Bakeries with multi-deck ovens bake in full batches. The proofed dough arrives on wooden boards, and moving it off by hand is slow and marks it. They need a preloading station for an automatic oven loader. One baker lays the boards in at the front. The station takes the dough off without turning it over, gives the empty boards back, and holds the batch in its rows until the travelling loader fetches it at the rear.

The room is warm and floury, and its floor is uneven. The machine is wiped down daily, and whatever cloth touches the dough must come off for washing. Nobody's hand may be caught where parts close on each other. The operator stands at a 10 inch touch screen, with an emergency stop to ISO 13850 close to the loading place. The control cabinet is a separate unit that plugs in at the back.

The maker is a stainless sheet-metal and machining shop. It buys no moulds or press tools for this product, and two fitters assemble each machine.

| Item | Target or limit |
|---|---|
| Yearly volume | 30 |
| Working width | 1800 mm |
| Boards | three side by side, each 600 x 800 x 20 mm and 4 kg |
| Load laid in | 25 kg, of which 13 kg is dough |
| Batch held | 60 kg |
| Height at which boards are laid in | 600 to 800 mm |
| Hand-over to the loader | 840 ± 10 mm above the floor, at the rear |
| Dough off and boards back | 12 s at most |
| Overall size | 3500 long, 2750 wide, 1600 mm high at most |
| Mass | 550 kg at most |
| Supply | 230 V, 1.2 kW |
| Factory cost without cabinet | 14,000 euros at most |

The designer's answer:

**What the numbers ask**

Three boards side by side fill the 1800 mm width, so each load is one move of about 800 mm. In and out within 12 s needs under 0.2 m/s. The loads are light: 250 N on the boards and 600 N in the batch. The hard parts are the width, the soft dough, and a board support that reaches far out of the machine.

I measure y from the front of the side housings toward the rear, and heights from the floor.

**Getting soft dough off a board**

A pusher would mark the dough, and tipping would turn it over. A thin-nosed canvas belt that runs inward as fast as the boards pass beneath it does neither.

Either the belt table or the boards can move. A moving table carries its rollers, its bed and 60 kg of dough, and takes the hand-over edge with it. So the table stands still and a rack brings the boards. Rack and load weigh about 80 kg.

The rack travels 820 mm. Fully out, it leaves 810 mm open in front of the nose, so an 800 mm board drops in flat.

**A nose 20 mm thick**

The belt is 2 mm canvas over 16 mm rollers. Its underside passes 1.8 mm above a 20 mm board, and the dough climbs about 22 mm. A single 16 mm roller cannot span the width. Under 0.67 N/mm of belt pull it would bow by well over 100 mm. Six rollers of 314 mm, on one 8 mm shaft held by ribs between them, bow about 0.2 mm each. They run on dry plastic bushes.

The belt climbs a 225 mm ramp at 13.5°, then rises at 2° to the tail. A level bed at hand-over height would need 125 / tan 13.5° = 520 mm of ramp. Two jack screws swing the bed about its rear screws and set the gap over the boards.

**Belt path and drive**

The tail and take-up rollers are 100 x 3 mm tube. With 1000 N in each run, the tail roller bows 5 x 2000 x 1970³ / (384 x 200,000 x 1.08 million) = 0.9 mm, or 1.0 mm with the load on the belt's width alone. A 60 mm tube would bow over 4 mm.

The drum sits at y = 1680, behind the rack's rails, which reach 1542 when the rack is in. The belt wraps 199° of it. With 600 N on the slack side and 1000 N on the tight side, it needs a friction of ln(1000/600) / 3.47 = 0.15, which profiled rubber should give. The lagging is 1.5 mm lower on the radius at its ends. This crown exceeds the drum's bow and centres the belt.

The 400 N difference takes 400 x 0.05 = 20 Nm. A 0.55 kW worm gearmotor gives 100 Nm. Its 158 mm motor does not fit the 140 mm deep housing, so it lies between the housings and drives through a 1:1 chain. At full torque the chain pulls 100 / 0.0608 = 1640 N.

**A rack that hangs out 850 mm**

Each side of the rack is a folded channel that runs over fixed wheels. The front wheels, at y = 93, carry it. The rear pair, at y = 560, holds its tail down with about (250 x 0.49 + 540 x 0.29) / 0.467 = 600 N. That puts about 700 N on each front wheel. As the rack goes in, its weight moves behind the front wheels, and a third pair at y = 700 carries the rails from below.

Twelve 14 mm rods carry the boards, four under each.

A drive on one side would skew a rack 1990 mm wide that is guided over only 467 mm. Two chain loops could stretch unequally. I use two pinions on one cross shaft, each with a toothed rack under its rail. The pinions are bronze, so that stainless does not run on stainless.

Starting takes 80 kg x 0.6 m/s² = 48 N, and rolling about 30 N. A slip clutch set to 7.5 Nm gives 7.5 / 0.05 = 150 N; the 0.25 kW gearmotor behind it could give far more.

Drum and pinions are both 100 mm across and both worm boxes are 40:1. Equal motor speeds therefore give 0.18 m/s at both, within about 2 % for the belt's own thickness. An encoder on each shaft lets the PLC trim that through the inverters.

**Two hollow sides on a welded stand**

The housings are 3 mm sheet trays, open outward. Their walls carry the drum, the cross shaft, the wheels and the take-up. The chain, the rack's gearmotor and the cables lie inside behind 1.5 mm covers. Walls of 10 mm plate would add about 115 kg, which uses up most or all of the mass margin. The housings hang on four 40 mm square legs with levelling feet.

**Hands near the nose**

The rack's front bar closes on the nose. The clutch limits the steady push but not the momentum, so the rack moves only while both hands are on buttons in the panel's lower corners. It covers the last 50 mm at 0.05 m/s. The operator stands beside the right housing and looks over the panel toward the rack. The stop button is at the foot of the panel's post, 0.9 m behind the front of the drawn-out rack, and its two contacts cut both drives. A front guard and a pull-out crumb tray close off the drum and take-up.

**Making 30 a year without moulds or press tools**

Stainless 304 serves nearly throughout. Housings, covers and guards are laser cut and folded; the cutting places all the wall's holes in one program, and slots and shims take up the stand's welding errors. Stand, bed and rack are sawn tube and cut sheet, TIG welded, with vents that are welded shut afterwards. Axles and studs are turned from bright bar. Wheels are turned acetal, and board guides are milled polyethylene.

The cost limit decides the drives: two standard worm gearmotors on inverters instead of servo axes. Bearings, chain, feet, belt, screen and sensors are also bought.

**Cables, assembly and washing**

Cables run along the housing floors to two sockets at the rear, one for power and one for signals. A tube carries three across to the left housing.

The fitters level the stand, hang the housings, then fit the drum, drives, rollers, wheels, bed and belt. The rack slides in after them, before the pinion guards, the panel, the covers and the crumb tray. For washing, the pin of the belt's lace pulls out and the belt comes off. The take-up nuts are outside, so the belt is steered with the covers on.

**Check against the brief**

- Volume: met by processes that need no moulds or press tools.
- Width and boards: met. The belt is 1800 mm wide, and the board bay 1824 x 805 mm. Thinner boards do not suit, as the gap at the nose grows.
- Loads: met in the drives, with 80 N needed of 150 N at the rack and 20 Nm of 100 Nm at the drum. The sag of the loaded bed and rack is to be worked out before release, then tested, as only 1.8 mm lie between belt and board.
- Batch held: missed. The boards bring 13 kg of dough per 0.8 m, so the belt's 2.24 m hold 2.24 / 0.8 x 13 = 36 kg. As 60 kg would need 3.7 m of belt, more than the whole machine may measure, I ask the buyer before release whether 36 kg will do or the machine may grow.
- Laying-in height: met, 672 mm within 600 to 800 mm.
- Hand-over: met, 839 mm within 840 ± 10 mm.
- Cycle: 770 / 183 + 50 / 50 + 820 / 183 = 9.7 s plus starts and stops, of 12 s; to be timed.
- Size: met so far, about 3160 x 2480 x 1430 mm of 3500 x 2750 x 1600 mm, with the rack out and the panel included. The screens and light curtain have still to fit within the limits.
- Mass: estimated at 410 to 470 kg of 550 kg, without the screens and light curtain; to be weighed with them.
- Supply: not shown. 0.80 / 0.7 + 0.02 = 1.16 kW of 1.2 kW assumes 70 % motor efficiency and omits the inverters' losses; both must be worked out from the makers' data, then measured.
- Cost: not costed; this must be done against the 14,000 euros before release. Folded sheet, standard gearmotors and the lack of moulds and press tools serve it.
- Cloth off for washing, and uneven floors: met by the laced belt and the levelling feet.
- Warm, floury room and daily wiping: stainless and sealed bearings serve them, but protection ratings for motors, encoders and screen have still to be specified.
- Screen and cabinet: met by the 10 inch screen and two rear sockets.
- Two fitters: the bed's sheets alone weigh 1.95 x 2.2 x 1.5 x 7.9 = 51 kg, so lifting gear and hours must be planned.
- Dough unmarked and in its rows, and the stop circuit to ISO 13850: to be tested.
- Stop button close to the loading place: missed for a baker at the front. From the middle of the drawn-out rack's front it is 1.4 m away, beyond arm's reach, so a second one must go there before release.
- Hands: missed for a second person. Two-hand control can protect only the operator, the troughs beside the rack stay open, and there is no trip edge or light curtain. Before release, clear fixed screens must bar each side of the drawn-out rack and the reach over the housings to the nose, with the stop button left outside them. A safety light curtain across the front must stop the rack. Still to be worked out are the screens' height and fixing, clear of the panel, and the distances of the curtain and the hand buttons from the nose, which depend on how fast the rack stops. The model does not yet have the screens or the light curtain.

One more trade-off is service at the nose. To change its rollers, the belt and tail roller come out and the bed swings up before the shaft can be drawn.

design.py (build123d, millimetres) builds the pieces and their assembly, and ends with product, the parts list, where each made piece names the folder of its shop programs. Its other words: bodies: what moves as one, the first standing still; joins: how the copies of a body hold; joints: a tree, each at 0 in the pose drawn; stops: copies that meet at the end of a range; couples: gears, screws, belts and cables; cables: drawn only; order: each copy with the way it comes from, and how far; show: about six seconds of the product at work; carries: the load of its use; yearly: how many are made in a year; spec: the ratings, loads, sizes and flows of such a product; drives: what moves each axis; tools: tool points with their payload; tolerances: datums, sizes and fits that matter, by piece. Part 1 of 4:

FILE: design.py
"""Preloading station of an automatic bread oven loader.

A rack of boards slides under the thin nose of a canvas belt, which lifts the dough off and queues it for the oven.
x runs across the machine, y from the nose to the tail, z up. Side -1 is the left, side 1 the right, with the drives.
"""

from collections import namedtuple
from math import asin, atan2, cos, degrees, pi, radians, sin, sqrt, tan

from build123d import *


# ---- Housings and covers
INNER = 1000  # from the middle to each housing
HOUSING_W, HOUSING_L = 145, 2220
BOTTOM_Z, TOP_Z = 360, 790  # at the front
RISE = 2  # degrees by which housing tops and belt climb toward the tail
WALL, WALL_R, LIP, LIP_SHORT = 3, 4, 30, 3  # long bends end short of the corners
COVER_T, COVER_R, COVER_LAP, COVER_GAP = 1.5, 2.5, 40, 0.5
COVER_SCREW_Y, COVER_SCREW_EDGE = (60, 760, 1460, 2160), 19
CORNER_GAP = 0.5  # between the flanges of a folded box; the weld that shuts it is not drawn
NOTCH_GAP, LEG_SLOT = 6, 6  # round the legs and their welds; the rear bolts' slots take up the stand's length
SHIM_D, SHIM_T = 40, 2  # picked from 0 to 4 thick, to take up the stand's width

# ---- Guards round the belt drive
BACK_T, BACK_LAP, BACK_SIDE_GAP, BACK_EDGE_GAP = 1.2, 36, 4, 15
BACK_Z, BACK_TOP, BACK_END_TOP, TRAY_SLOPE, TRAY_Y = 640, 719, 731, 8, 1625
BACK_EAR_Z, BACK_SCREW_X, BACK_SCREW_Z = (648, 703), 22, (660, 690)
FRONT_Y, FRONT_TOP, FRONT_END_TOP, FRONT_FLANGE, FRONT_RIM = 1612, 744, 762, 40, 20
FRONT_EAR_Z, FRONT_SCREW_AHEAD, FRONT_SCREW_Z = (570, 750), 24, (590, 730)

# ---- Stand
TUBE, TUBE_R, LEG_WALL, BRACE_WALL = 40, 4, 3, 2
LEG_Y = (93, 2030)
LEG_Z, LEG_TOP, PLUG_T = 58, 630, 6
LOW_BRACE_Z, HIGH_BRACE_Z = 130, 351
LEG_BOLT_Z = (420, 490)
SLEEVE_D, SLEEVE_WALL, SLEEVE_HOLE = 16, 2, 16.25  # keeps a bolt from crushing its tube
FOOT_D, FOOT_H, FOOT_THREAD = 100, 130, 16
RIB_Z, RIB_L = 420, 300
VENT_D, VENT_AT = 4, 60  # lets the weld gas out of closed tubes

# ---- Bed: u runs up the incline from the front, v square to it from the sliding face
BELT_W, BELT_T, BELT_BELOW_TOP = 1800, 2, 30
BED_W, BED_T = 1950, 1.5
KNEE_U, KNEE_R, RAMP, RAMP_L = 252, 100, 11.5, 225
NOSE_D, NOSE_WALL, NOSE_GAP = 16, 2.5, 7  # a row of rollers between the ribs; the plate ends short of them
NOSE_ROLLERS, NOSE_END_PLAY, NOSE_EYE = 6, 2.5, 15
NOSE_SHAFT_D, NOSE_SHAFT_HOLE, NOSE_SHAFT_GAP = 8, 8.3, 0.5  # the shaft is sawn to suit the housings, which shut it in
NOSE_BUSH_D, NOSE_BUSH_L, NOSE_BUSH_FLANGE, NOSE_BUSH_GRIP, NOSE_BUSH_PLAY = 12, 10, 2, 0.05, 0.15  # the bore is drawn free; pressed in, it closes by the grip, to 8 C11
STRIP_W, STRIP_T = 65, 2
SHEET_L, SEAM = 973, 0.5  # the last sheet ends 3 from the tail roller
CROSS_U = (290, 775, 1260, 1630, 2175)
CHEEK_T, CHEEK_V, CHEEK_END = 6, -46, 2200
NOSE_RIB_T = 3
BED_SCREW_U, BED_SCREW_V, SPACER_D, SPACER_PILOT = (390, 950, 1510, 2070), -23, 20, 12
BED_ADJUST = 6  # the bed swings about its rear screws in upright slots; two jack screws set the nose 1 to 3 above a board
JACK_BLOCK, JACK_X, JACK_L, JACK_GAP = (40, 25, 20), 13, 50, 14
LUG_L, LUG_W, LUG_H, LUG_PITCH = 60, 20, 25, 40

# ---- Tail and take-up rollers, on self-aligning bearings 2204. The take-up sets the slack side to 600 N, and the loaded
# tight side then has 1000 N: the tail roller bows 1.0, the take-up roller 0.6, and the drum needs a friction of 0.15.
ROLLER_D, ROLLER_WALL, ROLLER_L = 100, 3, 1962
HUB_HEAD, HUB_PLUG, HUB_BORE, HUB_BOND = 8, 20, 38, 0.3  # the plug's play is filled with epoxy
BEARING_BORE, BEARING_D, BEARING_RING, BEARING_PLAY = 20, 47, 28.6, 0.02
BEARING_W, ROLLER_BEARING_W = 14, 18  # 6204 in the wheels, 2204 in the rollers
AXLE_GRIP, HUB_GRIP, WHEEL_GRIP = 0.01, 0.015, 0.1  # tighter than the rings' nominal sizes: k6, M7, and more in acetal
AXLE_SLIDE, ROLLER_FLOAT = 0.015, 2  # a roller's inner rings slide on g6 seats, this far each way
AXLE_D, AXLE_NECK, AXLE_THREAD = 40, 26, 20
WELD_PLAY = 0.2  # of a hole round the tube or pin that is welded into it
TAIL_U = 2257
TAKE_UP_Y, TAKE_UP_TRAVEL, TAKE_UP_X, TAKE_UP_L, TAKE_UP_HOLE = 1880, 70, 25, 350, 12  # its nuts lie outside, on the tail brackets
BRACKET_T, BRACKET_R = 4, 5
TAIL_BRACKET_LEG, TAIL_BRACKET_H, EYE_UP = 70, 160, 65
TAIL_BOLT_X, TAIL_BOLT_PITCH = 45, 70
BLOCK, BLOCK_L, BLOCK_T, BLOCK_HOLE = 40, 90, 34, 10.5
TENON_W, TENON_H, SLOT_PLAY = 20, WALL + 0.3, 0.5  # higher than the wall is thick, so that block and axle slide on it
BELT_GUIDE_AT, BELT_GUIDE_GAP, BELT_GUIDE_PILLAR_D = 190, 3, 16  # a pad beside each edge, where the belt runs down to the drum

# ---- Belt drive: 1400 rpm, worm 40:1, chain 1:1, drum 100 give 0.18 m/s
# At the rated 100 Nm the chain pulls 1640 N, 25 MPa on its hardened pins, and bends the drive shaft with 54 MPa.
DRUM = (1680, 636)
DRUM_TUBE, DRUM_WALL, DRUM_L, DRUM_D = 90, 3, 1830, 100
CROWN, CROWN_L = 3, 600  # the lagging is ground so much smaller toward each end, which makes up for the drum's bow and centres the belt
DRUM_PLUG, DRUM_RIM, DRUM_BOSS_D, DRUM_BOSS_L = 15, 10, 55, 14
DRUM_PIN_L = 20  # the hubs are bonded into the tube while they sit on the shaft, and pinned
DRIVE_SHAFT_D, DRIVE_SHAFT_ROOT = 35, 2
CHAIN_PITCH, CHAIN_ROLLER, CHAIN_INSIDE, CHAIN_PLATE, CHAIN_PLATE_T = 15.875, 10.16, 9.65, 14.7, 1.6  # ISO 10B-1
CHAIN_SPAN, CHAIN_SLOPE, CHAIN_ADJUST = 18, -30, 16  # pitches between the shafts, degrees, length of the slots
SPROCKET_TEETH, SPROCKET_OD, SPROCKET_T, SPROCKET_HUB = 24, 128.3, 9.1, 60
SPROCKET_L, SPROCKET_X, SPROCKET_SCREW, SPROCKET_SEAT = 30, 1020, 20, 34
FIT = 0.03  # off a shaft that slips into a keyed, pinned or set-screwed bore
END_WASHER_D, END_WASHER_T, END_GAP = 32, 4, 2

FlangeUnit = namedtuple("FlangeUnit", "bore side pitch foot boss height ring start reach screw spigot")
UCF206 = FlangeUnit(30, 108, 83, 13, 75, 31, 44, 2, 40, 36, 0)
UCFC204 = FlangeUnit(20, 100, 55.1, 10, 58, 20, 32, -3, 28, 24, 62)  # its spigot locates the pinion shaft in the wall
SPIGOT_L, SPIGOT_PLAY, BEARING_PAD_PLAY = 5, 0.2, 1
Gearmotor = namedtuple("Gearmotor", "offset half width hub bore key neck motor_d motor_l clutch")
WORM_063 = Gearmotor(63, 72, 103, 112, 25, 8, 95, 158, 232, 0)  # 0.55 kW, with an output flange
WORM_040 = Gearmotor(40, 50, 71, 78, 18, 6, 70, 122, 200, 14)  # 0.25 kW, with a slip clutch and a torque arm
GEAR_FLANGE, GEAR_FLANGE_T, GEAR_FLANGE_PITCH, GEAR_STAND_OFF = 142, 16, 106, 82
TORQUE_ARM, TORQUE_ARM_T, TORQUE_BUSH_D, TORQUE_BUSH_L, TORQUE_SLEEVE_L, TORQUE_SLEEVE_WALL = 100, 4, 28, 14, 24, 3
TERMINALS, TERMINALS_H, TERMINAL_GLAND = 80, 55, 20  # a motor's terminal box
KEYS = {8: (7, 4, 3.3), 6: (6, 3.5, 2.8)}  # DIN 6885 by width: height, depth in the shaft, depth in the hub
SHORT_KEY, LONG_KEY, SMALL_KEY = 28, 70, 45

# ---- Rack
RACK_TOP, RACK_FRONT, RACK_HALF, STROKE = 690, -830, 995, 800
PARK = 20  # the rack is loaded this much further out, with 810 open before the nose
CREEP = 50  # the last of the stroke, at 50 mm/s
# It takes three boards of poplar plywood, 600 x 800 x 20 and 4 kg each, with 13 kg of dough.
RAIL_L = 1570
BAR_W, BAR_WALL, BAR_R = 30, 2, 3
SIDE_TUBE_H, FRONT_BAR_H, TOP_BAR_H, REAR_BAR_H, REAR_BAR_Y = 50, 60, 20, 40, 20  # leaves 805 for boards of 600 x 800
HAND_GAP, CAP_T = (410, 526), 2
CHANNEL_X, CHANNEL_H, CHANNEL_W = 912, 100, 73
ROD_D, ROD_PITCH, RODS, ROD_Z = 14, 158, 12, 665
ROD_WALL, ROD_HOLE, ROD_IN = 1.5, 14.25, 5  # holes in the rear bar space the rods
TOP_BAR_VENT_AT = 200  # the top bars vent into the front bar
GUIDE_H, GUIDE_LEAD_IN, GUIDE_BRACKET_DROP = 50, 3, 3
SIDE_GUIDE_L, SIDE_GUIDE_T, SIDE_GUIDE_Y, SIDE_GUIDE_SCREW = 110, 10, (-155, -640), 15
FRONT_GUIDE_L, FRONT_GUIDE_T, FRONT_GUIDES, FRONT_GUIDE_SCREW = 136, 15, 5, 35
GUIDE_SCREW_PITCH, GUIDE_COUNTERSINK = 70, 11.2  # for ISO 10642 M5

# ---- Rack drive: 1400 rpm, worm 40:1, pinion 100 give the belt's speed
MODULE, TEETH, BACKLASH, PRESSURE_ANGLE = 2, 50, 0.3, 20
MESH_PLAY = 0.2  # set by the rear wheels and the carriers, which hold the flange of the toothed rack between them
PINION_Y, PINION_X, PINION_W, PINION_HUB_D, PINION_HUB_L, PINION_BORE = 450, 905, 28, 50, 13, 25
TOOTHED, TOOTHED_L, TOOTHED_GAPS, GAPS_TO_PINION = 20, 1000, 159, 65
SHAFT_D, SHAFT_WALL, SHAFT_PLUG, SHAFT_COLLAR = 30, 3, 50, 10  # the journals are pinned into the tube's reamed ends
SHAFT_PIN, SHAFT_FLOAT = 6, 4  # the left shoulder stands clear of its bearing
WHEEL_Y, WHEEL_D, WHEEL_W, WHEEL_SIDE_PLAY, WHEEL_WEB, WHEEL_CHAMFER = (LEG_Y[0], 560), 88, 28, 2, 8, 5  # 4 smaller than the channel
CARRIER_Y, CARRIER_X = 700, 952  # a third wheel under each rail, behind the rack's centre of mass at full stroke
WHEEL_HOLE = 12  # lets each wheel be set 1 up or down
CARRIER_ADJUST = 4  # its slot; it is set 0.2 under the rail, and drawn touching
WHEEL_FLAT = 0.04  # by which the rack's weight flattens an acetal tread, taken alike for all six
GUARD_W, GUARD_TOP, GUARD_DEEP, GUARD_T, GUARD_EAR, GUARD_GAP, GUARD_SCREW_DROP = 124, 64, 104, 2, 28, 4, 20
CIRCLIP_GROOVE, CIRCLIP_T, CIRCLIP_SLOT = 19, 1.2, 1.3  # DIN 471 for a shaft of 20
RING_GROOVE, RING_T, RING_SLOT = 49.5, 1.75, 1.85  # DIN 472 for a bore of 47
STOP_L, STOP_H, STOP_SCREW_PITCH, BUFFER_AT = 68, 40, 22, 35
STOP_Y, STOP_T, BUFFER_D, BUFFER_L, BUFFER_STUD = 680, 30, 25, 20, 10

# ---- Operator's panel, on the right housing's top
POST_X, POST_U, POST_D, POST_WALL, POST_L, POST_R, POST_NECK, POST_INSIDE = 1072, 101, 50, 2, 260, 75, 12, 30
PANEL_TURN, PANEL_LEAN = 40, 30
PANEL_W, PANEL_H, PANEL_DEEP, PANEL_T, PANEL_POST_UP = 440, 330, 93, 2, 40
PANEL_RIB_T, PANEL_RIB_H, PANEL_RIB_CORNER = 3, 30, 4
ROSETTE_D, ROSETTE_T = 76, 4
FOOT_PLATE_X, FOOT_PLATE_U, FOOT_PLATE_T = (1008, 1103), (32, 160), 5
FOOT_PLATE_SCREWS = ((1022, 110), (1022, 146), (1088, 146), (1088, 46))
BUTTON_X, BUTTON_U, BUTTON_D, BUTTON_H, BUTTON_TRAVEL, BUTTON_HOLE = 1033, 58, 42, 52, 4, 22.5
BUTTON_DEEP, BUTTON_RELIEF, BUTTON_LUG = 48, 34, (3.2, 12.9)  # it is clamped on the plate alone, and a notch keeps it from turning
HAND_BUTTON_X, HAND_BUTTON_D, HAND_BUTTON_H, HAND_BUTTON_DEEP = 183, 44, 12, 25  # two-hand control, in the panel's lower corners
SCREEN, SCREEN_CUT, SCREEN_SCREWS, SCREEN_DEEP, SCREEN_UP = (292, 234), (260, 202), (276, 218), 34, 10  # 10 inch
BEZEL_T, GASKET_T, BEZEL_BOSS_D, BEZEL_BOSS_H = 6.5, 3, 8, 2  # the bosses let the foam be squeezed by a third

# ---- Electrics
Encoder = namedtuple("Encoder", "d bore hub ring")
RACK_ENCODER, DRUM_ENCODER = Encoder(58, 12, 20, 30), Encoder(80, 30, 38, 48)
ENCODER_L, ENCODER_X, ENCODER_RING, ENCODER_ARM = 42, 1048, 10, 80
ENCODER_SEAT_X, ENCODER_ARM_T, PILLAR_D = (1045, 1080), 1.6, 14
SWITCH_X, SWITCH_L, EYE_X, EYE_L, SENSOR_NUT_H = 988, 55, 992, 45, 4
CONDUIT, CONDUIT_D, CONDUIT_WALL, CONDUIT_PROUD = (1100, 430), 25, 1.5, 10  # screwed to the right wall, it slides in the left one
CONDUIT_FLANGE, CONDUIT_FLANGE_T, CONDUIT_PITCH, CONDUIT_HOLE = (90, 45), 5, 64, 26
BOX_AT, BOX, BOX_WALL, BOX_LID, BOX_GLAND_UP = (1100, 650), (240, 180, 80), 3, 4, 55
BOX_SCREWS, BOX_LID_SCREWS = (190, 140), (222, 162)
BOARD, BOARD_T, BOARD_R, BOARD_UP, BOARD_PITCH, HEADER_H = (150, 116), 2, 3, 11, (69, 104), 9
SOCKET_X, POWER_SOCKET_Z, SIGNAL_SOCKET_Z = 70, 450, 620
SOCKET, SOCKET_CUT, SOCKET_SCREWS, SOCKET_BACK = (43, 93), (35, 60), (32, 83), 18  # bulkhead housing 10B
EYE_GLAND, MOTOR_GLAND, EARTH, POST_HOLE = (88, 780), (2120, 430), (2130, 540), 30
BUSH_WALL, BUSH_HEAD, BUSH_L, BUSH_SQUEEZE = 2, 3, 10, 0.3  # rubber bushes in the tubes that carry cables
# Each plug on the board: its place, poles, the side of the box that its cable leaves by, and the gland's thread
PLUGS = {
    "cabinet": ((62, 16), 14, (1, 0), 16), "photocell receiver": ((62, -38), 3, (1, 0), 12),
    "screen": ((-62, 34), 2, (-1, 0), 12), "stop button": ((-62, 4), 4, (-1, 0), 12), "rack out": ((-62, -28), 3, (-1, 0), 12),
    "rack encoder": ((-42, -45), 4, (0, -1), 12), "photocell sender": ((-14, -45), 2, (0, -1), 12),
    "drum encoder": ((14, -45), 4, (0, -1), 12), "rack in": ((42, -45), 3, (0, -1), 12),
}

# ---- Standard fasteners by thread size
PITCH = {3: 0.5, 4: 0.7, 5: 0.8, 6: 1, 8: 1.25, 10: 1.5, 16: 2}
REAMING = 0.25  # what the drill leaves for the reamer
CLEAR = {3: 3.4, 4: 4.5, 5: 5.5, 6: 6.6, 8: 9, 10: 11, 12: 12.5, 16: 16.5, 18: 18.5}
CAP_HEAD = {3: (5.5, 2.5), 4: (7, 3), 5: (8.5, 4), 6: (10, 5), 8: (13, 6), 10: (16, 8)}  # ISO 4762: head, key
BUTTON_HEAD = {5: (9.5, 2.75, 3), 6: (10.5, 3.3, 4), 8: (14, 4.4, 5), 10: (17.5, 5.5, 6)}  # ISO 7380: head, height, key
NUT = {6: (10, 5.2), 8: (13, 6.8), 10: (16, 8.4)}  # ISO 4032: across flats, height
THIN_NUT = {12: (18, 6), 16: (24, 8)}  # ISO 4035
WASHER = {6: (6.4, 12, 1.6), 8: (8.4, 16, 1.6), 10: (10.5, 20, 2)}  # ISO 7089
RIVET_NUT = {4: (6, 8), 5: (7, 9)}  # hole, length as set
CLOSED_END = {4: 4, 5: 6}  # by which a closed rivet nut is longer
WELD_NUT = (24, 13)  # DIN 929 M16
WELD_NUT_HOLE = 19  # takes the pilot collar of DIN 929 M16
GLAND = {12: (15, 16.8, 22, 7), 16: (19, 21.3, 25, 10)}  # across flats, cap, height, bore

# ---- What follows from the sizes above
X, Y, Z = Vector(1, 0, 0), Vector(0, 1, 0), Vector(0, 0, 1)
SIDES = (-1, 1)
BASE = (Align.CENTER, Align.CENTER, Align.MIN)
OUTSIDE = INNER + WALL  # the face of a housing's wall that carries bearings and legs
LEG_X = OUTSIDE + TUBE / 2
HOUSING_DEEP = HOUSING_W - COVER_T
TOP = Location((0, 0, TOP_Z), (RISE, 0, 0))
BED = Location((0, 0, TOP_Z - BELT_BELOW_TOP - BELT_T), (RISE, 0, 0))
POST = TOP * Pos(POST_X, POST_U, 0) * Rot(0, 0, PANEL_TURN)
POST_BEND = 90 - PANEL_LEAN
ELBOW_END = Pos(POST_R, 0, POST_L) * Rot(0, POST_BEND, 0) * Pos(-POST_R, 0, 0)
PANEL = POST * ELBOW_END * Rot(0, 0, 90) * Pos(0, PANEL_H / 2 - PANEL_POST_UP, POST_NECK)
PANEL_FACE = PANEL * Pos(0, SCREEN_UP, PANEL_DEEP + PANEL_T)
BUTTON = TOP * Pos(BUTTON_X, BUTTON_U, FOOT_PLATE_T)
JUNCTION = Location(Plane.YZ.offset(OUTSIDE)) * Pos(*BOX_AT)
CHEEK_X = BED_W / 2 - CHEEK_T
BED_END = CROSS_U[0] + 2 * SHEET_L
RAIL_TOP = RACK_TOP - SIDE_TUBE_H
RAIL_Z = RAIL_TOP - CHANNEL_H / 2
WEB_X = CHANNEL_X + BRACKET_T
WHEEL_X = WEB_X + WHEEL_SIDE_PLAY
TUBE_X = RACK_HALF - BAR_W
PINION_R = MODULE * TEETH / 2
TOOTHED_X = PINION_X + PINION_HUB_L + PINION_W / 2
PITCH_LINE_Z = RAIL_TOP - CHANNEL_H - TOOTHED + MODULE
PINION = (PINION_Y, PITCH_LINE_Z - PINION_R - MESH_PLAY)
SPROCKET_R = CHAIN_PITCH / 2 / sin(pi / SPROCKET_TEETH)
CHAIN_L = CHAIN_SPAN * CHAIN_PITCH
GEAR_SHAFT = (DRUM[0] + CHAIN_L * cos(radians(CHAIN_SLOPE)), DRUM[1] + CHAIN_L * sin(radians(CHAIN_SLOPE)))
BELT_GEARBOX_X, RACK_GEARBOX_X = INNER - GEAR_STAND_OFF, OUTSIDE + UCFC204.reach + 1 + WORM_040.hub / 2
DRIVE_SHAFT_X = BELT_GEARBOX_X - WORM_063.hub / 2 + END_GAP
DRUM_TUBE_L = DRUM_L - 2 * DRUM_RIM
DRUM_HUB_X = DRUM_TUBE_L / 2 - DRUM_PLUG
DRUM_SHAFT_X = (-ENCODER_SEAT_X[1], SPROCKET_X + SPROCKET_SEAT)
SHAFT_L = 2 * (PINION_X - SHAFT_COLLAR)
SHAFT_JOURNAL_X = SHAFT_L / 2 - SHAFT_PLUG
ROLLER_END = ROLLER_L / 2 + HUB_HEAD
BUFFER_Y = (STOP_Y - PARK - BUFFER_L, STOP_Y + STOP_T + STROKE + BUFFER_L)  # the faces that the buffers stand on
SWITCH_Y = (STOP_Y + STOP_T / 2 - PARK, STOP_Y + STOP_T / 2 + STROKE)
MIDDLE_BAR_L, OUTER_BAR_L = 2 * (HAND_GAP[0] - CAP_T), TUBE_X - HAND_GAP[1] - CAP_T
FRONT_BAR_L = 2 * (CHANNEL_X - CAP_T)
ROD_X = [(k - (RODS - 1) / 2) * ROD_PITCH for k in range(RODS)]
GUARD_SCREW_PITCH = GUARD_W + GUARD_EAR + 4
NOSE_PITCH = (2 * CHEEK_X + NOSE_RIB_T) / NOSE_ROLLERS
NOSE_RIB_X = [(k - NOSE_ROLLERS / 2) * NOSE_PITCH for k in range(1, NOSE_ROLLERS)]
NOSE_ROLLER_X = [(k - (NOSE_ROLLERS - 1) / 2) * NOSE_PITCH for k in range(NOSE_ROLLERS)]
NOSE_ROLLER_L = NOSE_PITCH - NOSE_RIB_T - 2 * NOSE_BUSH_FLANGE - NOSE_END_PLAY
TRAY_Z = BACK_Z - (HOUSING_L + BACK_T - TRAY_Y) * tan(radians(TRAY_SLOPE))  # the tray's front edge, and the ledge that it lies on


def on(place, x, y, z):
    """A point of a tilted frame, in the machine's."""
    return (place * Pos(x, y, z)).position


def on_bed(u, v):
    """y and z of a point of the bed."""
    return tuple(on(BED, 0, u, v))[1:]


def on_ramp(down, above):
    """u and v of a point so far down the ramp from the knee, and so far above the sliding face."""
    a = radians(RAMP)
    return KNEE_U - (KNEE_R + above) * sin(a) - down * cos(a), (KNEE_R + above) * cos(a) - KNEE_R - down * sin(a)


def top_z(y):
    return TOP_Z + y * tan(radians(RISE))


def square(centre, pitch, other=None):
    """The four corners of a bolt pattern."""
    return [(centre[0] + i * pitch / 2, centre[1] + k * (other or pitch) / 2) for i in SIDES for k in SIDES]


def at(point, z_dir=Z, x_dir=None):
    """A place whose z axis points along z_dir."""
    return Location(Plane(point, x_dir=x_dir or (X if abs(Vector(z_dir).X) < 0.9 else Z), z_dir=z_dir))


def across(side, x, yz, way=1, x_dir=None):
    """A place on one side of the machine, x from the middle, whose z axis points outward (way 1) or inward (-1)."""
    return at((side * x, *yz), X * side * way, x_dir)


NOSE = on_ramp(RAMP_L, -NOSE_D / 2)
TAIL = on_bed(TAIL_U, -ROLLER_D / 2)
TAKE_UP = (TAKE_UP_Y, TAIL[1] - EYE_UP)
IDLERS = {"tail roller": TAIL, "take-up roller": TAKE_UP}
DOWN_RUN = (Vector(0, *DRUM) - Vector(0, *TAIL)).normalized()  # the belt's way from the tail roller to the drum
BELT_GUIDE = Vector(0, *TAIL) + DOWN_RUN * BELT_GUIDE_AT + X.cross(DOWN_RUN) * (ROLLER_D + BELT_T - GUIDE_H) / 2
BELT_GUIDE_X = BELT_W / 2 + BELT_GUIDE_GAP + SIDE_GUIDE_T
BELT_GUIDE_SCREWS = [tuple(BELT_GUIDE + X.cross(DOWN_RUN) * SIDE_GUIDE_SCREW + DOWN_RUN * k * GUIDE_SCREW_PITCH / 2)[1:] for k in SIDES]
WHEEL_PLAY = CHANNEL_H - 2 * BRACKET_T - WHEEL_D  # the front wheels bear the rail's upper flange, and the rear ones hold its lower flange down
WHEEL_AT = [(y, RAIL_Z - k * (WHEEL_PLAY / 2 + WHEEL_FLAT)) for y, k in zip(WHEEL_Y, SIDES)]
WHEEL_HOLES = [(y, round(z)) for y, z in WHEEL_AT]
LEG_SLEEVE_Z = (*LEG_BOLT_Z, WHEEL_HOLES[0][1])
CARRIER = (CARRIER_Y, RAIL_Z - (CHANNEL_H + WHEEL_D) / 2 + WHEEL_FLAT)
WHEELS = [(side, WHEEL_X, yz) for side in SIDES for yz in WHEEL_AT] + [(side, CARRIER_X, CARRIER) for side in SIDES]
BED_SCREWS = [on_bed(u, BED_SCREW_V) for u in BED_SCREW_U]
LEG_BOLTS = [(y, z) for y in LEG_Y for z in LEG_BOLT_Z]
JACK_TIP = BED_SCREWS[0][1] - JACK_BLOCK[1] / 2
LUG = (BED_SCREWS[0][0], JACK_TIP - JACK_GAP - LUG_W / 2)
LUG_SCREWS = [(LUG[0] + k * LUG_PITCH / 2, LUG[1]) for k in SIDES]
FRONT_SCREWS = [(FRONT_Y - FRONT_SCREW_AHEAD, z) for z in FRONT_SCREW_Z]
TORQUE_BOLT = (PINION[0], PINION[1] + TORQUE_ARM)
BUFFER_SCREWS = [(y + way * STOP_T / 2, RAIL_Z + k * STOP_SCREW_PITCH / 2) for y, way in zip(BUFFER_Y, SIDES) for k in SIDES]
STOP_SCREWS = [(STOP_Y + STOP_T / 2, RAIL_Z + k * STOP_SCREW_PITCH / 2) for k in SIDES]
CONDUIT_SCREWS = [(CONDUIT[0] + k * CONDUIT_PITCH / 2, CONDUIT[1]) for k in SIDES]
TAIL_BOLT_Z = [TAIL[1] + k * TAIL_BOLT_PITCH / 2 for k in SIDES]
COVER_SCREWS = [(y, z) for y in COVER_SCREW_Y for z in (BOTTOM_Z + COVER_SCREW_EDGE, top_z(y) - COVER_SCREW_EDGE)]
GUARD_SCREWS = [(PINION[0] + k * GUARD_SCREW_PITCH / 2, PINION[1] - GUARD_SCREW_DROP) for k in SIDES]
PILLARS = [(y, z + ENCODER_ARM) for y, z in (DRUM, PINION)]
BOARD_SCREWS = [(i * BOARD_PITCH[0], k * BOARD_PITCH[1] / 2) for i in (-1, 0, 1) for k in SIDES]
HAND_BUTTONS = [(k * HAND_BUTTON_X, PANEL_POST_UP - PANEL_H / 2) for k in SIDES]
SOCKET_HOLES = [p for z in (POWER_SOCKET_Z, SIGNAL_SOCKET_Z) for p in square((SOCKET_X, z), *SOCKET_SCREWS)]

# ---- Stepped shafts: diameter and length of each step, from the inner end, or from the wall for stub axles, studs and spacers
STUB_AXLE = [(AXLE_D, INNER - ROLLER_END - ROLLER_FLOAT - 3), (AXLE_NECK, 3), (BEARING_BORE - AXLE_SLIDE, ROLLER_BEARING_W + 2 * ROLLER_FLOAT + 1)]
WHEEL_SEAT = INNER - SHIM_T - WHEEL_X - WHEEL_WEB - BEARING_W  # from a stud's base to its bearing
CARRIER_SEAT = INNER - CARRIER_X - WHEEL_WEB - BEARING_W
WHEEL_STUD, CARRIER_STUD = ([(AXLE_D, seat - 9), (AXLE_NECK, 9), (BEARING_BORE + AXLE_GRIP, BEARING_W + 5)] for seat in (WHEEL_SEAT, CARRIER_SEAT))
ROLLER_HUB = [(ROLLER_D - 2 * ROLLER_WALL - HUB_BOND, HUB_PLUG), (ROLLER_D, HUB_HEAD)]
DRUM_HUB = [(DRUM_TUBE - 2 * DRUM_WALL - HUB_BOND, DRUM_PLUG), (DRUM_TUBE, DRUM_RIM), (DRUM_BOSS_D, DRUM_BOSS_L)]
ENCODER_END = (RACK_ENCODER.bore - FIT, ENCODER_SEAT_X[1] - ENCODER_SEAT_X[0])
DRIVE_SHAFT = [(WORM_063.bore - FIT, WORM_063.hub - END_GAP), (DRIVE_SHAFT_D, SPROCKET_X - BELT_GEARBOX_X - WORM_063.hub / 2), (UCF206.bore - FIT, SPROCKET_SEAT)]
SHAFT_START = [(PINION_BORE - FIT, SHAFT_PLUG), (SHAFT_D, SHAFT_COLLAR)]
SHAFT_DRIVE_JOURNAL = [*SHAFT_START, (PINION_BORE - FIT, OUTSIDE + UCFC204.start - PINION_X), (UCFC204.bore - FIT, UCFC204.reach - UCFC204.start + 1),
                       (WORM_040.bore - FIT, WORM_040.hub + WORM_040.clutch - END_GAP)]
SHAFT_IDLE_JOURNAL = [*SHAFT_START, (PINION_BORE - FIT, INNER - SHAFT_FLOAT - PINION_X), (UCFC204.bore - FIT, ENCODER_SEAT_X[0] - INNER + SHAFT_FLOAT), ENCODER_END]
PINION_BLANK = [(PINION_HUB_D, PINION_HUB_L), (MODULE * (TEETH + 2), PINION_W)]
PILLAR = [(PILLAR_D, ENCODER_X + ENCODER_RING - OUTSIDE)]
GUIDE_PILLAR = [(BELT_GUIDE_PILLAR_D, INNER - BELT_GUIDE_X)]
SPACER = [(SPACER_D, INNER - SHIM_T - BED_W / 2), (SPACER_PILOT, CHEEK_T - 1)]

# Keyways: middle along the shaft, shaft diameter, key width and length
Keyway = namedtuple("Keyway", "z d width length")
SPROCKET_KEY_X, PINION_KEY_X = SPROCKET_X + END_GAP + SHORT_KEY / 2, PINION_X + (PINION_HUB_L + PINION_W) / 2
DRUM_SCREW_X = DRUM_L / 2 + DRUM_BOSS_L / 2
DRUM_KEY_X = DRUM_L / 2 + DRUM_BOSS_L - SHORT_KEY / 2
DRIVE_SHAFT_KEYWAYS = [Keyway(BELT_GEARBOX_X + 8 - DRIVE_SHAFT_X, WORM_063.bore, 8, LONG_KEY), Keyway(SPROCKET_KEY_X - DRIVE_SHAFT_X, UCF206.bore, 8, SHORT_KEY)]
SHAFT_IDLE_KEYWAYS = [Keyway(PINION_KEY_X - SHAFT_JOURNAL_X, PINION_BORE, 8, SHORT_KEY)]
SHAFT_DRIVE_KEYWAYS = [*SHAFT_IDLE_KEYWAYS, Keyway(RACK_GEARBOX_X - SHAFT_JOURNAL_X, WORM_040.bore, 6, SMALL_KEY)]

# ---- Drilled holes: mouth, direction, diameter, depth, and the length that is tapped or reamed
Drilled = namedtuple("Drilled", "at along d depth thread reamed", defaults=[0, 0])


def tap_drill(d):
    return round(d - PITCH[d], 1)


def tapped(point, along, d, depth):
    """A thread right through a wall."""
    return Drilled(tuple(point), tuple(along), d, depth, depth)


def blind(point, along, d, thread):
    """A blind thread, drilled four pitches deeper."""
    return Drilled(tuple(point), tuple(along), d, thread + round(4 * PITCH[d]), thread)


def length(steps):
    return sum(step for _, step in steps)


def reamed_ends(d, depth, size):
    """A seat in each end of a tube."""
    return [Drilled((0, 0, z), (0, 0, way), d, depth + 3, reamed=depth) for z, way in ((0, 1), (size, -1))]


def vent(height, along=VENT_AT):
    return [Drilled((0, -height / 2, along), (0, 1, 0), VENT_D, BRACE_WALL)]


LEG_HOLES = [Drilled((-TUBE / 2, 0, z - LEG_Z - PLUG_T), (1, 0, 0), SLEEVE_HOLE, TUBE) for z in LEG_SLEEVE_Z]
RIB_HOLES = [Drilled((-TUBE / 2, 0, WHEEL_HOLES[1][1] - RIB_Z), (1, 0, 0), SLEEVE_HOLE, TUBE)]
NOSE_ROLLER_HOLES = reamed_ends(NOSE_BUSH_D, NOSE_BUSH_L + 2, NOSE_ROLLER_L)
SIDE_TUBE_VENT = [Drilled((-BAR_W / 2, 0, RAIL_L - VENT_AT), (1, 0, 0), VENT_D, BAR_WALL)]
SHAFT_TUBE_HOLES = [*[Drilled((-SHAFT_D / 2, 0, z), (1, 0, 0), SHAFT_PIN, SHAFT_D) for z in (SHAFT_PLUG / 2, SHAFT_L - SHAFT_PLUG / 2)],
                    *reamed_ends(PINION_BORE, SHAFT_PLUG + 2, SHAFT_L)]
SHAFT_PIN_HOLE = [Drilled((-PINION_BORE / 2, 0, SHAFT_PLUG / 2), (1, 0, 0), SHAFT_PIN, PINION_BORE)]
DRUM_HUB_HOLES = [tapped((k * DRUM_BOSS_D / 2, 0, DRUM_SCREW_X - DRUM_HUB_X), X * -k, 6, (DRUM_BOSS_D - UCF206.bore) / 2 + 1) for k in SIDES]
DRUM_PIN_HOLES = [Drilled((0, k * DRUM_HUB[0][0] / 2, DRUM_PLUG / 2), (0, -k, 0), SHAFT_PIN, (DRUM_HUB[0][0] - UCF206.bore) / 2 + 1) for k in SIDES]
DRUM_TUBE_HOLES = [Drilled((k * DRUM_TUBE / 2, 0, DRUM_TUBE_L / 2 + side * (DRUM_TUBE_L - DRUM_PLUG) / 2), (-k, 0, 0), SHAFT_PIN, 2 * DRUM_WALL) for side in SIDES for k in SIDES]
BLOCK_HOLES = [Drilled((0, 0, BLOCK_T), (0, 0, -1), BLOCK_HOLE, BLOCK_T), blind((BLOCK_L - BLOCK / 2, 0, TAKE_UP_X), -X, 10, AXLE_THREAD + 3)]
JACK_BLOCK_HOLES = [Drilled((0, 0, JACK_BLOCK[2]), (0, 0, -1), CLEAR[8], JACK_BLOCK[2])]
SPACER_HOLE = blind((0, 0, 0), Z, 8, 18)
AXLE_HOLE, STUD_HOLE = tapped((0, 0, 0), Z, 10, length(STUB_AXLE)), blind((0, 0, 0), Z, 10, AXLE_THREAD)
LUG_HOLES = [tapped((0, -LUG_W / 2, JACK_X), Y, 10, LUG_W), *[blind((k * LUG_PITCH / 2, 0, 0), Z, 8, 15) for k in SIDES]]
STOP_HOLES = [blind((STOP_T / 2, 0, BUFFER_AT), -X, 6, 12), *[blind((0, k * STOP_SCREW_PITCH / 2, 0), Z, 6, 12) for k in SIDES]]
FRONT_GUIDE_X = [(k - (FRONT_GUIDES - 1) / 2) * 2 * ROD_PITCH for k in range(FRONT_GUIDES)]
FRONT_BAR_Z = RACK_TOP - TOP_BAR_H - FRONT_BAR_H / 2
FRONT_GUIDE_SCREWS = [x + k * GUIDE_SCREW_PITCH / 2 for x in FRONT_GUIDE_X for k in SIDES]
TOP_BAR_VENTS = [TOP_BAR_VENT_AT - MIDDLE_BAR_L / 2, *[side * (TUBE_X - TOP_BAR_VENT_AT) for side in SIDES]]
FRONT_BAR_HOLES = [
    *[Drilled((BAR_W / 2, RACK_TOP - FRONT_GUIDE_SCREW - FRONT_BAR_Z, FRONT_BAR_L / 2 + x), (-1, 0, 0), RIVET_NUT[5][0], BAR_WALL) for x in FRONT_GUIDE_SCREWS],
    *[Drilled((0, FRONT_BAR_H / 2, FRONT_BAR_L / 2 + x), (0, -1, 0), VENT_D, BAR_WALL) for x in TOP_BAR_VENTS], *vent(FRONT_BAR_H)]
REAR_BAR_HOLES = [*[Drilled((-BAR_W / 2, ROD_Z - RACK_TOP + REAR_BAR_H / 2, TUBE_X + x), (1, 0, 0), ROD_HOLE, BAR_WALL) for x in ROD_X], *vent(REAR_BAR_H)]
GUIDE_BRACKET_HOLES = [Drilled((0, SIDE_GUIDE_SCREW - GUIDE_BRACKET_DROP, k * GUIDE_SCREW_PITCH / 2), (1, 0, 0), RIVET_NUT[5][0], WALL) for k in SIDES]
PINION_HOLES = [tapped((-PINION_HUB_D / 2, 0, PINION_HUB_L / 2), X, 6, (PINION_HUB_D - PINION_BORE) / 2 + 1)]
FOOT_PLATE_HOLES = [tapped((x - POST_X, u - POST_U, FOOT_PLATE_T), -Z, 5, FOOT_PLATE_T) for x, u in FOOT_PLATE_SCREWS]
CONDUIT_FLANGE_HOLES = [tapped((k * CONDUIT_PITCH / 2, 0, CONDUIT_FLANGE_T), -Z, 5, CONDUIT_FLANGE_T) for k in SIDES]
PILLAR_HOLES = [blind((0, 0, 0), Z, 6, 12), blind((0, 0, length(PILLAR)), -Z, 6, 12)]
GUIDE_PILLAR_HOLES = [blind((0, 0, 0), Z, 5, 12), blind((0, 0, length(GUIDE_PILLAR)), -Z, 5, 12)]
GEAR_FLANGE_HOLES = [tapped((*p, GEAR_STAND_OFF), -Z, 10, GEAR_FLANGE_T) for p in square((0, 0), GEAR_FLANGE_PITCH)]
DRIVE_SHAFT_HOLE = blind((0, 0, 0), Z, 8, 17)
SHAFT_JOURNAL_HOLE = blind((0, 0, length(SHAFT_DRIVE_JOURNAL)), -Z, 8, 17)


# ---- Turned outlines, as radius and height


def plain_bore(d, depth, edge=0.5):
    """A through bore with a lead-in at each end."""
    return [(d / 2 + edge, 0), (d / 2, edge), (d / 2, depth - edge), (d / 2 + edge, depth)]


def bearing_bore(depth, seat, grip):
    """A through bore that opens to a bearing's seat at its far end."""
    r = (BEARING_D - grip) / 2
    return [(HUB_BORE / 2, 0), (HUB_BORE / 2, seat), (r, seat), (r, depth - 1), (r + 1, depth)]


HUB_SEAT = bearing_bore(length(ROLLER_HUB), length(ROLLER_HUB) - ROLLER_BEARING_W, HUB_GRIP)
WHEEL_TREAD = [(WHEEL_D / 2 - WHEEL_CHAMFER, 0), (WHEEL_D / 2, WHEEL_CHAMFER), (WHEEL_D / 2, WHEEL_W - 1), (WHEEL_D / 2 - 1, WHEEL_W)]
WHEEL_BORE = bearing_bore(WHEEL_W, WHEEL_WEB, WHEEL_GRIP)
PINION_SEAT = plain_bore(PINION_BORE, length(PINION_BLANK))
DRUM_HUB_BORE = plain_bore(UCF206.bore, length(DRUM_HUB))


# ======== Features that many pieces share; each works on the part being built


def drill(holes):
    """Drills, reams and taps; a blind thread ends in the drill's point."""
    for hole in holes:
        with Locations(at(hole.at, hole.along)):
            Cylinder(hole.d / 2, hole.thread or hole.reamed or hole.depth, align=BASE, mode=Mode.SUBTRACT)
        if hole.reamed or 0 < hole.thread < hole.depth:
            core = (hole.d - REAMING if hole.reamed else tap_drill(hole.d)) / 2
            with Locations(at(hole.at, hole.along)):
                Cylinder(core, hole.depth, align=BASE, mode=Mode.SUBTRACT)
                with Locations((0, 0, hole.depth)):
                    Cone(core, 0, core / tan(radians(59)), align=BASE, mode=Mode.SUBTRACT)


def pierce(points, d, depth, plane=Plane.XY):
    """Round holes through a wall that lies within depth of the plane."""
    with Locations(*[plane.location * Pos(*p) for p in points]):
        Hole(d / 2, depth)


def stepped(steps, edge=1):
    """Radius and height along a stepped shaft, with a chamfer on each outer corner."""
    points, z = [], 0
    for k, (d, step) in enumerate(steps):
        before, after = steps[k - 1][0] if k else 0, steps[k + 1][0] if k + 1 < len(steps) else 0
        points += [(d / 2 - edge, z), (d / 2, z + edge)] if d > before else [(d / 2, z)]
        z += step
        points += [(d / 2, z - edge), (d / 2 - edge, z)] if d > after else [(d / 2, z)]
    return points


def turn(points, mode=Mode.ADD):
    """Revolves an outline of radius and height about z; it is closed along the axis."""
    ends = [(0, z) for r, z in (points[-1], points[0]) if r]
    with BuildSketch(Plane.XZ) as half:
        with BuildLine():
            Polyline(*points, *ends, close=True)
        make_face()
    revolve(half.sketch, Axis.Z, mode=mode)


def mill_keyways(keyways):
    for key in keyways:
        with BuildSketch(Plane((key.d / 2 - KEYS[key.width][1], 0, key.z), x_dir=Z, z_dir=X)) as slot:
            SlotOverall(key.length, key.width)
        extrude(slot.sketch, key.width, mode=Mode.SUBTRACT)


def keyed_bore(d, width, start, depth):
    """A bore with its DIN 6885 keyway toward +x."""
    with Locations((0, 0, start)):
        Cylinder(d / 2, depth, align=BASE, mode=Mode.SUBTRACT)
        Box(d / 2 + KEYS[width][2], width, depth, align=(Align.MIN, Align.CENTER, Align.MIN), mode=Mode.SUBTRACT)


def hexagon(flats, start, height, mode=Mode.ADD):
    with BuildSketch(Plane.XY.offset(start)) as outline:
        RegularPolygon(flats / 2, 6, major_radius=False)
    extrude(outline.sketch, height, mode=mode)


def fold(start, end, out, up, t, r, height, wing=(0, 0)):
    """A square flange on the sheet edge from start to end, which lie on the outer face.

    out leads away from the sheet, and the flange rises along up to height. Its wings close the corners of a box.
    """
    along = (end - start).normalized()
    with BuildSketch(Plane(start + up * (r + t), x_dir=out, z_dir=up.cross(out))) as bend:
        Circle(r + t)
        Circle(r, mode=Mode.SUBTRACT)
        Rectangle(r + t, r + t, align=Align.MIN, mode=Mode.INTERSECT)
    extrude(bend.sketch, (end - start).length, dir=along)
    middle = (start - along * wing[0] + end + along * wing[1]) / 2 + out * (r + t / 2)
    with Locations(at(middle + up * (r + t), up, along)):
        Box((end - start).length + sum(wing), t, height - r - t, align=BASE)


def inset(corners, by):
    """The corners of an anticlockwise outline, moved inward."""
    points = [Vector(*corner) for corner in corners]
    normals = [Z.cross((b - a).normalized()) for a, b in zip(points, points[1:] + points[:1])]
    return [p + (m + n) * (by / (1 + m.dot(n))) for p, m, n in zip(points, normals[-1:] + normals[:-1], normals)]


def pan(corners, t, r, depth, lip=0):
    """A tray folded toward +z. Its long flanges lap the short ones, and may end in a return lip."""
    base = inset(corners, r + t)
    with BuildSketch() as floor:
        Polygon(*base, align=None)
    extrude(floor.sketch, t)
    height = depth - r - t if lip else depth
    for k in range(4):
        start, end = base[k], base[(k + 1) % 4]
        along = (end - start).normalized()
        out = along.cross(Z)
        wing = [(start - Vector(*corners[k])).dot(along), (Vector(*corners[(k + 1) % 4]) - end).dot(along)]
        if k % 2 or not lip:
            fold(start, end, out, Z, t, r, height, [w - k % 2 * (t + CORNER_GAP) for w in wing])
        else:
            fold(start + along * LIP_SHORT, end - along * LIP_SHORT, out, Z, t, r, height, [w + LIP_SHORT for w in wing])
            rim = out * (r + t) + Z * height
            fold(start - along * (wing[0] - LIP_SHORT) + rim, end + along * (wing[1] - LIP_SHORT) + rim, Z, -out, t, r, lip)


def angle(leg_x, leg_y, width, t, r, corner=0):
    """A folded angle with its heel on the z axis and its legs along +x and +y."""
    with BuildSketch() as section:
        with BuildLine():
            Polyline((leg_x, 0), (0, 0), (0, leg_y), (t, leg_y), (t, t), (leg_x, t), close=True)
        make_face()
        fillet(section.vertices().sort_by_distance((t, t, 0))[0], r)
        fillet(section.vertices().sort_by_distance((0, 0, 0))[0], r + t)
    solid = extrude(section.sketch, width / 2, both=True)
    if corner:
        fillet([e for e in solid.edges() if abs(e.length - t) < 1e-6], corner)


def box_tube(w, h, wall, r, size):
    with BuildSketch() as section:
        RectangleRounded(w, h, r)
        RectangleRounded(w - 2 * wall, h - 2 * wall, r - wall, mode=Mode.SUBTRACT)
    extrude(section.sketch, size)


def round_tube(d, wall, size):
    with BuildSketch() as section:
        Circle(d / 2)
        Circle(d / 2 - wall, mode=Mode.SUBTRACT)
    extrude(section.sketch, size)


def plate(w, h, r, t, start=0, mode=Mode.ADD):
    with BuildSketch(Plane.XY.offset(start)) as outline:
        RectangleRounded(w, h, r)
    extrude(outline.sketch, t, mode=mode)


def over_knee(width, under, t, end):
    """A sheet that comes up the ramp, rolls over the knee and runs on to end; its underside lies so far above the sliding face."""
    with BuildSketch(Plane.YZ) as section:
        with BuildLine():
            for above in (under, under + t):
                Line(on_ramp(RAMP_L - NOSE_GAP, above), on_ramp(0, above))
                RadiusArc(on_ramp(0, above), (KNEE_U, above), KNEE_R + above)
                Line((KNEE_U, above), (end, above))
            Line(on_ramp(RAMP_L - NOSE_GAP, under), on_ramp(RAMP_L - NOSE_GAP, under + t))
            Line((end, under), (end, under + t))
        make_face()
    extrude(section.sketch, width / 2, both=True)


def under_bed(end):
    """The outline of a plate that carries the nose's shaft in an eye, the ramp, and the bed as far as end."""
    tip, heel = on_ramp(RAMP_L, -BED_T), (CROSS_U[0] - TUBE / 2, CHEEK_V)
    corners = [(KNEE_U, -BED_T), (end, -BED_T), *[(end, CHEEK_V)] * (end > heel[0]), heel, (NOSE[0], NOSE[1] - NOSE_EYE / 2), tip, on_ramp(0, -BED_T)]
    with BuildSketch() as outline:
        with BuildLine():
            RadiusArc(on_ramp(0, -BED_T), (KNEE_U, -BED_T), KNEE_R - BED_T)
            Polyline(*corners)
        make_face()
        with Locations(NOSE):
            Circle(NOSE_EYE / 2)
            Circle(NOSE_SHAFT_HOLE / 2, mode=Mode.SUBTRACT)
    return outline.sketch


# ======== Stand


def make_leg():
    with BuildPart() as leg:
        box_tube(TUBE, TUBE, LEG_WALL, TUBE_R, LEG_TOP - LEG_Z - PLUG_T)
        drill(LEG_HOLES)
    return leg.part


def make_leg_plug():
    with BuildPart() as plug:
        plate(TUBE, TUBE, TUBE_R, PLUG_T)
        pierce([(0, 0)], WELD_NUT_HOLE, PLUG_T)
    return plug.part


def make_sleeve():
    with BuildPart() as sleeve:
        round_tube(SLEEVE_D, SLEEVE_WALL, TUBE)
    return sleeve.part


def make_long_brace():
    with BuildPart() as brace:
        box_tube(TUBE, TUBE, BRACE_WALL, TUBE_R, LEG_Y[1] - LEG_Y[0] - TUBE)
        drill(vent(TUBE))
    return brace.part


def make_cross_brace():
    with BuildPart() as brace:
        box_tube(TUBE, TUBE, BRACE_WALL, TUBE_R, 2 * OUTSIDE)
        drill(vent(TUBE))
    return brace.part


# ======== Housings: x along the machine, y up, z across


def housing_outline():
    return [(0, BOTTOM_Z), (HOUSING_L, BOTTOM_Z), (HOUSING_L, top_z(HOUSING_L)), (0, TOP_Z)]

def housing(side):
    """A tray that opens outward. Its wall carries all shafts; it hangs on the legs' tops by two caps, and is bolted to their inner faces."""
    rear = Plane((HOUSING_L, 0, 0), x_dir=Z, z_dir=-X)
    top = Plane((0, TOP_Z, -INNER), x_dir=Z, z_dir=Y.rotate(Axis.Z, RISE))
    through = WALL + 1
    with BuildPart() as tray:
        pan(housing_outline(), WALL, WALL_R, HOUSING_DEEP, LIP)
        with Locations(*[(y, HIGH_BRACE_Z, 0) for y in LEG_Y]):
            Box(TUBE + 2 * NOTCH_GAP, TUBE + 2 * NOTCH_GAP, WALL + TUBE + NOTCH_GAP, align=BASE, mode=Mode.SUBTRACT)
        pierce([*LEG_BOLTS[:2], *square(DRUM, UCF206.pitch), *square(PINION, UCFC204.pitch)], CLEAR[10], through)
        pierce(WHEEL_HOLES, WHEEL_HOLE, through)
        pierce([*LUG_SCREWS, BED_SCREWS[-1]], CLEAR[8], through)
        pierce(BUFFER_SCREWS, CLEAR[6], through)
        pierce(BELT_GUIDE_SCREWS, CLEAR[5], through)
        pierce([DRUM], UCF206.bore + 4, through)
        pierce([PINION], UCFC204.spigot + SPIGOT_PLAY, through)
        pierce([CONDUIT], CONDUIT_HOLE, through)
        pierce(GUARD_SCREWS + FRONT_SCREWS, RIVET_NUT[5][0], through)
        pierce(COVER_SCREWS, RIVET_NUT[5][0], through, Plane.XY.offset(HOUSING_DEEP))
        pierce([(TAIL_BOLT_X, z) for z in TAIL_BOLT_Z], CLEAR[8], through, rear)
        pierce([(TAKE_UP_X, TAKE_UP[1])], TAKE_UP_HOLE, through, rear)
        pierce([EYE_GLAND], CLEAR[12], through, rear)
        pierce([(BACK_SCREW_X, z) for z in BACK_SCREW_Z], RIVET_NUT[5][0], through, rear)
        with BuildSketch() as slots:
            with Locations(*LEG_BOLTS[2:]):
                SlotCenterToCenter(LEG_SLOT, CLEAR[10])
            with Locations(*BED_SCREWS[:-1]):
                SlotCenterToCenter(BED_ADJUST, CLEAR[8], 90)
            with Locations(CARRIER):
                SlotCenterToCenter(CARRIER_ADJUST, CLEAR[10], 90)
            with Locations(TAKE_UP):
                RectangleRounded(BLOCK + TAKE_UP_TRAVEL + 6, TENON_W + SLOT_PLAY, 3)
            if side > 0:
                with Locations(*square(GEAR_SHAFT, GEAR_FLANGE_PITCH)):
                    SlotCenterToCenter(CHAIN_ADJUST, CLEAR[10], CHAIN_SLOPE)
                with Locations(GEAR_SHAFT):
                    SlotCenterToCenter(CHAIN_ADJUST, DRIVE_SHAFT_D + 3, CHAIN_SLOPE)
        extrude(slots.sketch, WALL, mode=Mode.SUBTRACT)
        if side > 0:
            pierce([TORQUE_BOLT], CLEAR[8], through)
            pierce(CONDUIT_SCREWS, CLEAR[5], through)
            pierce([(y, RAIL_Z) for y in SWITCH_Y], CLEAR[18], through)
            pierce([MOTOR_GLAND], CLEAR[16], through)
            pierce([EARTH], CLEAR[6], through)
            pierce(square(BOX_AT, *BOX_SCREWS), RIVET_NUT[4][0], through)
            pierce(SOCKET_HOLES, RIVET_NUT[4][0], through, rear)
            pierce([(POST_X, POST_U)], POST_HOLE, through, top)
            pierce([(BUTTON_X, BUTTON_U)], BUTTON_RELIEF, through, top)
            pierce(FOOT_PLATE_SCREWS, CLEAR[5], through, top)
            with BuildSketch(rear) as windows:
                with Locations((SOCKET_X, POWER_SOCKET_Z), (SOCKET_X, SIGNAL_SOCKET_Z)):
                    RectangleRounded(*SOCKET_CUT, 2)
            extrude(windows.sketch, WALL, mode=Mode.SUBTRACT)
        else:
            pierce(PILLARS, CLEAR[6], through)
            mirror(about=Plane.XY, mode=Mode.REPLACE)
    return tray.part


def make_left_housing():
    return housing(-1)


def make_right_housing():
    return housing(1)


def cover(side):
    with BuildPart() as tray:
        pan([tuple(p)[:2] for p in inset(housing_outline(), -COVER_GAP - COVER_T)], COVER_T, COVER_R, COVER_LAP)
        pierce(COVER_SCREWS, 7, COVER_T + 1)
        if side > 0:
            mirror(about=Plane.XY, mode=Mode.REPLACE)
    return tray.part


def make_left_cover():
    return cover(-1)


def make_right_cover():
    return cover(1)


def guard_wall(edge, low, top, end_top):
    """The outline of a wall across the machine; beside the belt it stands higher."""
    inner = BELT_W / 2 + BACK_EDGE_GAP
    half = [(edge, low), (edge, end_top), (inner, end_top), (inner, top)]
    with BuildSketch() as outline:
        Polygon(*half, *[(-x, y) for x, y in half[::-1]], align=None)
        fillet([v for v in outline.vertices() if abs(v.Y - end_top) < 1e-6], 4)
    return outline.sketch


def make_rear_guard():
    """Shuts the drum's and the take-up's nips in from behind and below, and keeps crumbs off the motor; it draws out backward
    as a tray. x across the machine, y up, z toward the nose."""
    edge, slope, reach = INNER - BACK_SIDE_GAP, radians(TRAY_SLOPE), HOUSING_L + BACK_T - TRAY_Y
    heel, tip = Vector(0, BACK_Z), Vector(reach, TRAY_Z)
    inner_heel, low = heel + Vector(BACK_T, BACK_T * tan(pi / 4 - slope / 2)), BACK_EAR_Z[0] - 2
    with BuildPart() as guard:
        with BuildSketch(Plane.ZY) as section:
            with BuildLine():
                Polyline((0, low), heel, tip, tip + Vector(sin(slope), cos(slope)) * BACK_T, inner_heel, (BACK_T, low), close=True)
            make_face()
            fillet(section.vertices().sort_by_distance(inner_heel)[0], COVER_R)
            fillet(section.vertices().sort_by_distance(heel)[0], COVER_R + BACK_T)
        extrude(amount=edge, both=True)
        with BuildSketch():
            add(guard_wall(edge, low, BACK_TOP, BACK_END_TOP))
            with Locations((0, sum(BACK_EAR_Z) / 2)):
                RectangleRounded(2 * (INNER + BACK_LAP), BACK_EAR_Z[1] - BACK_EAR_Z[0], 8)
        extrude(amount=BACK_T)
        pierce([(side * (INNER + BACK_SCREW_X), z) for side in SIDES for z in BACK_SCREW_Z], 7, BACK_T + 1)
    return guard.part


def make_front_guard():
    """Shuts the drive in from the front, up to the belt and a tube of the bed; the tray lies on its ledge. Axes as for the rear guard."""
    bend = COVER_R + BACK_T
    edge, low, high, rim = INNER - SHIM_T - bend, TRAY_Z - BACK_T + bend, FRONT_TOP - bend, BELT_W / 2 + BACK_EDGE_GAP - 5
    with BuildPart() as guard:
        extrude(guard_wall(edge, low, high, FRONT_END_TOP), BACK_T, dir=Z)
        fold(Vector(-edge, low, BACK_T), Vector(edge, low, BACK_T), -Y, -Z, BACK_T, COVER_R, FRONT_FLANGE)
        fold(Vector(-rim, high), Vector(rim, high), Y, Z, BACK_T, COVER_R, FRONT_RIM)
        for side in SIDES:
            fold(Vector(side * edge, FRONT_EAR_Z[0]), Vector(side * edge, FRONT_EAR_Z[1]), X * side, Z, BACK_T, COVER_R, FRONT_FLANGE)
        pierce([(z, FRONT_SCREW_AHEAD) for z in FRONT_SCREW_Z], CLEAR[6], INNER, Plane.YZ)
    return guard.part


def make_leg_cap():
    """Welded to a housing's wall along its upper edge only, it shuts the leg that it rests on."""
    with BuildPart() as cap:
        with BuildSketch() as outline:
            Rectangle(TUBE, TUBE)
            fillet(outline.vertices().group_by(Axis.X)[-1], TUBE_R)
        extrude(amount=PLUG_T)
    return cap.part


def make_shim():
    with BuildPart() as shim:
        with BuildSketch():
            Circle(SHIM_D / 2)
            with Locations((SHIM_D / 2, 0)):
                SlotCenterToCenter(SHIM_D, CLEAR[10], mode=Mode.SUBTRACT)
        extrude(amount=SHIM_T)
    return shim.part


def make_housing_rib():
    """Stiffens the wall behind the rear wheel."""
    with BuildPart() as rib:
        box_tube(TUBE, TUBE, LEG_WALL, TUBE_R, RIB_L)
        drill(RIB_HOLES)
    return rib.part


def make_bed_spacer():
    with BuildPart() as spacer:
        turn(stepped(SPACER, 0.5))
        drill([SPACER_HOLE])
    return spacer.part


def make_tail_bracket():
    """Carries the tail roller, turned over, it serves the other side."""
    axle = TAIL[0] - HOUSING_L
    with BuildPart() as bracket:
        angle(TAIL_BRACKET_LEG, TAIL_BRACKET_LEG, TAIL_BRACKET_H, BRACKET_T, BRACKET_R, 5)
        pierce([(TAIL_BOLT_X, k * TAIL_BOLT_PITCH / 2) for k in SIDES], CLEAR[8], BRACKET_T + 1, Plane.XZ)
        pierce([(TAKE_UP_X, k * EYE_UP) for k in SIDES], TAKE_UP_HOLE, BRACKET_T + 1, Plane.XZ)
        pierce([(axle, 0)], CLEAR[10], BRACKET_T + 1, Plane.YZ)
        pierce([(axle, k * EYE_UP) for k in SIDES], CLEAR[12], BRACKET_T + 1, Plane.YZ)
    return bracket.part


def make_conduit():
    with BuildPart() as conduit:
        round_tube(CONDUIT_D, CONDUIT_WALL, 2 * (OUTSIDE + CONDUIT_PROUD))
    return conduit.part


def make_conduit_flange():
    with BuildPart() as flange:
        plate(*CONDUIT_FLANGE, 8, CONDUIT_FLANGE_T)
        pierce([(0, 0)], CONDUIT_D + WELD_PLAY, CONDUIT_FLANGE_T)
        drill(CONDUIT_FLANGE_HOLES)
    return flange.part


# ======== Bed


def make_bed_cheek():
    with BuildPart() as cheek:
        extrude(under_bed(CHEEK_END), CHEEK_T, dir=Z)
        pierce([(u, BED_SCREW_V) for u in BED_SCREW_U], SPACER_PILOT + WELD_PLAY, CHEEK_T)
    return cheek.part


def make_nose_rib():
    with BuildPart() as rib:
        extrude(under_bed(CROSS_U[0] - TUBE / 2), NOSE_RIB_T / 2, both=True)
    return rib.part


def make_bed_tube():
    with BuildPart() as tube:
        box_tube(TUBE, TUBE, BRACE_WALL, TUBE_R, 2 * CHEEK_X)
        drill(vent(TUBE))
    return tube.part


def make_nose_roller():
    with BuildPart() as tube:
        round_tube(NOSE_D, NOSE_WALL, NOSE_ROLLER_L)
        drill(NOSE_ROLLER_HOLES)
    return tube.part


def make_nose_shaft():
    """With belt and tail roller out and the bed swung up about its rear screws, it pulls out sideways and frees the rollers."""
    with BuildPart() as shaft:
        Cylinder(NOSE_SHAFT_D / 2, 2 * (INNER - NOSE_SHAFT_GAP), align=BASE)
    return shaft.part


def make_nose_plate():
    with BuildPart() as sheet:
        over_knee(BED_W, -BED_T, BED_T, CROSS_U[0] - SEAM / 2)
    return sheet.part
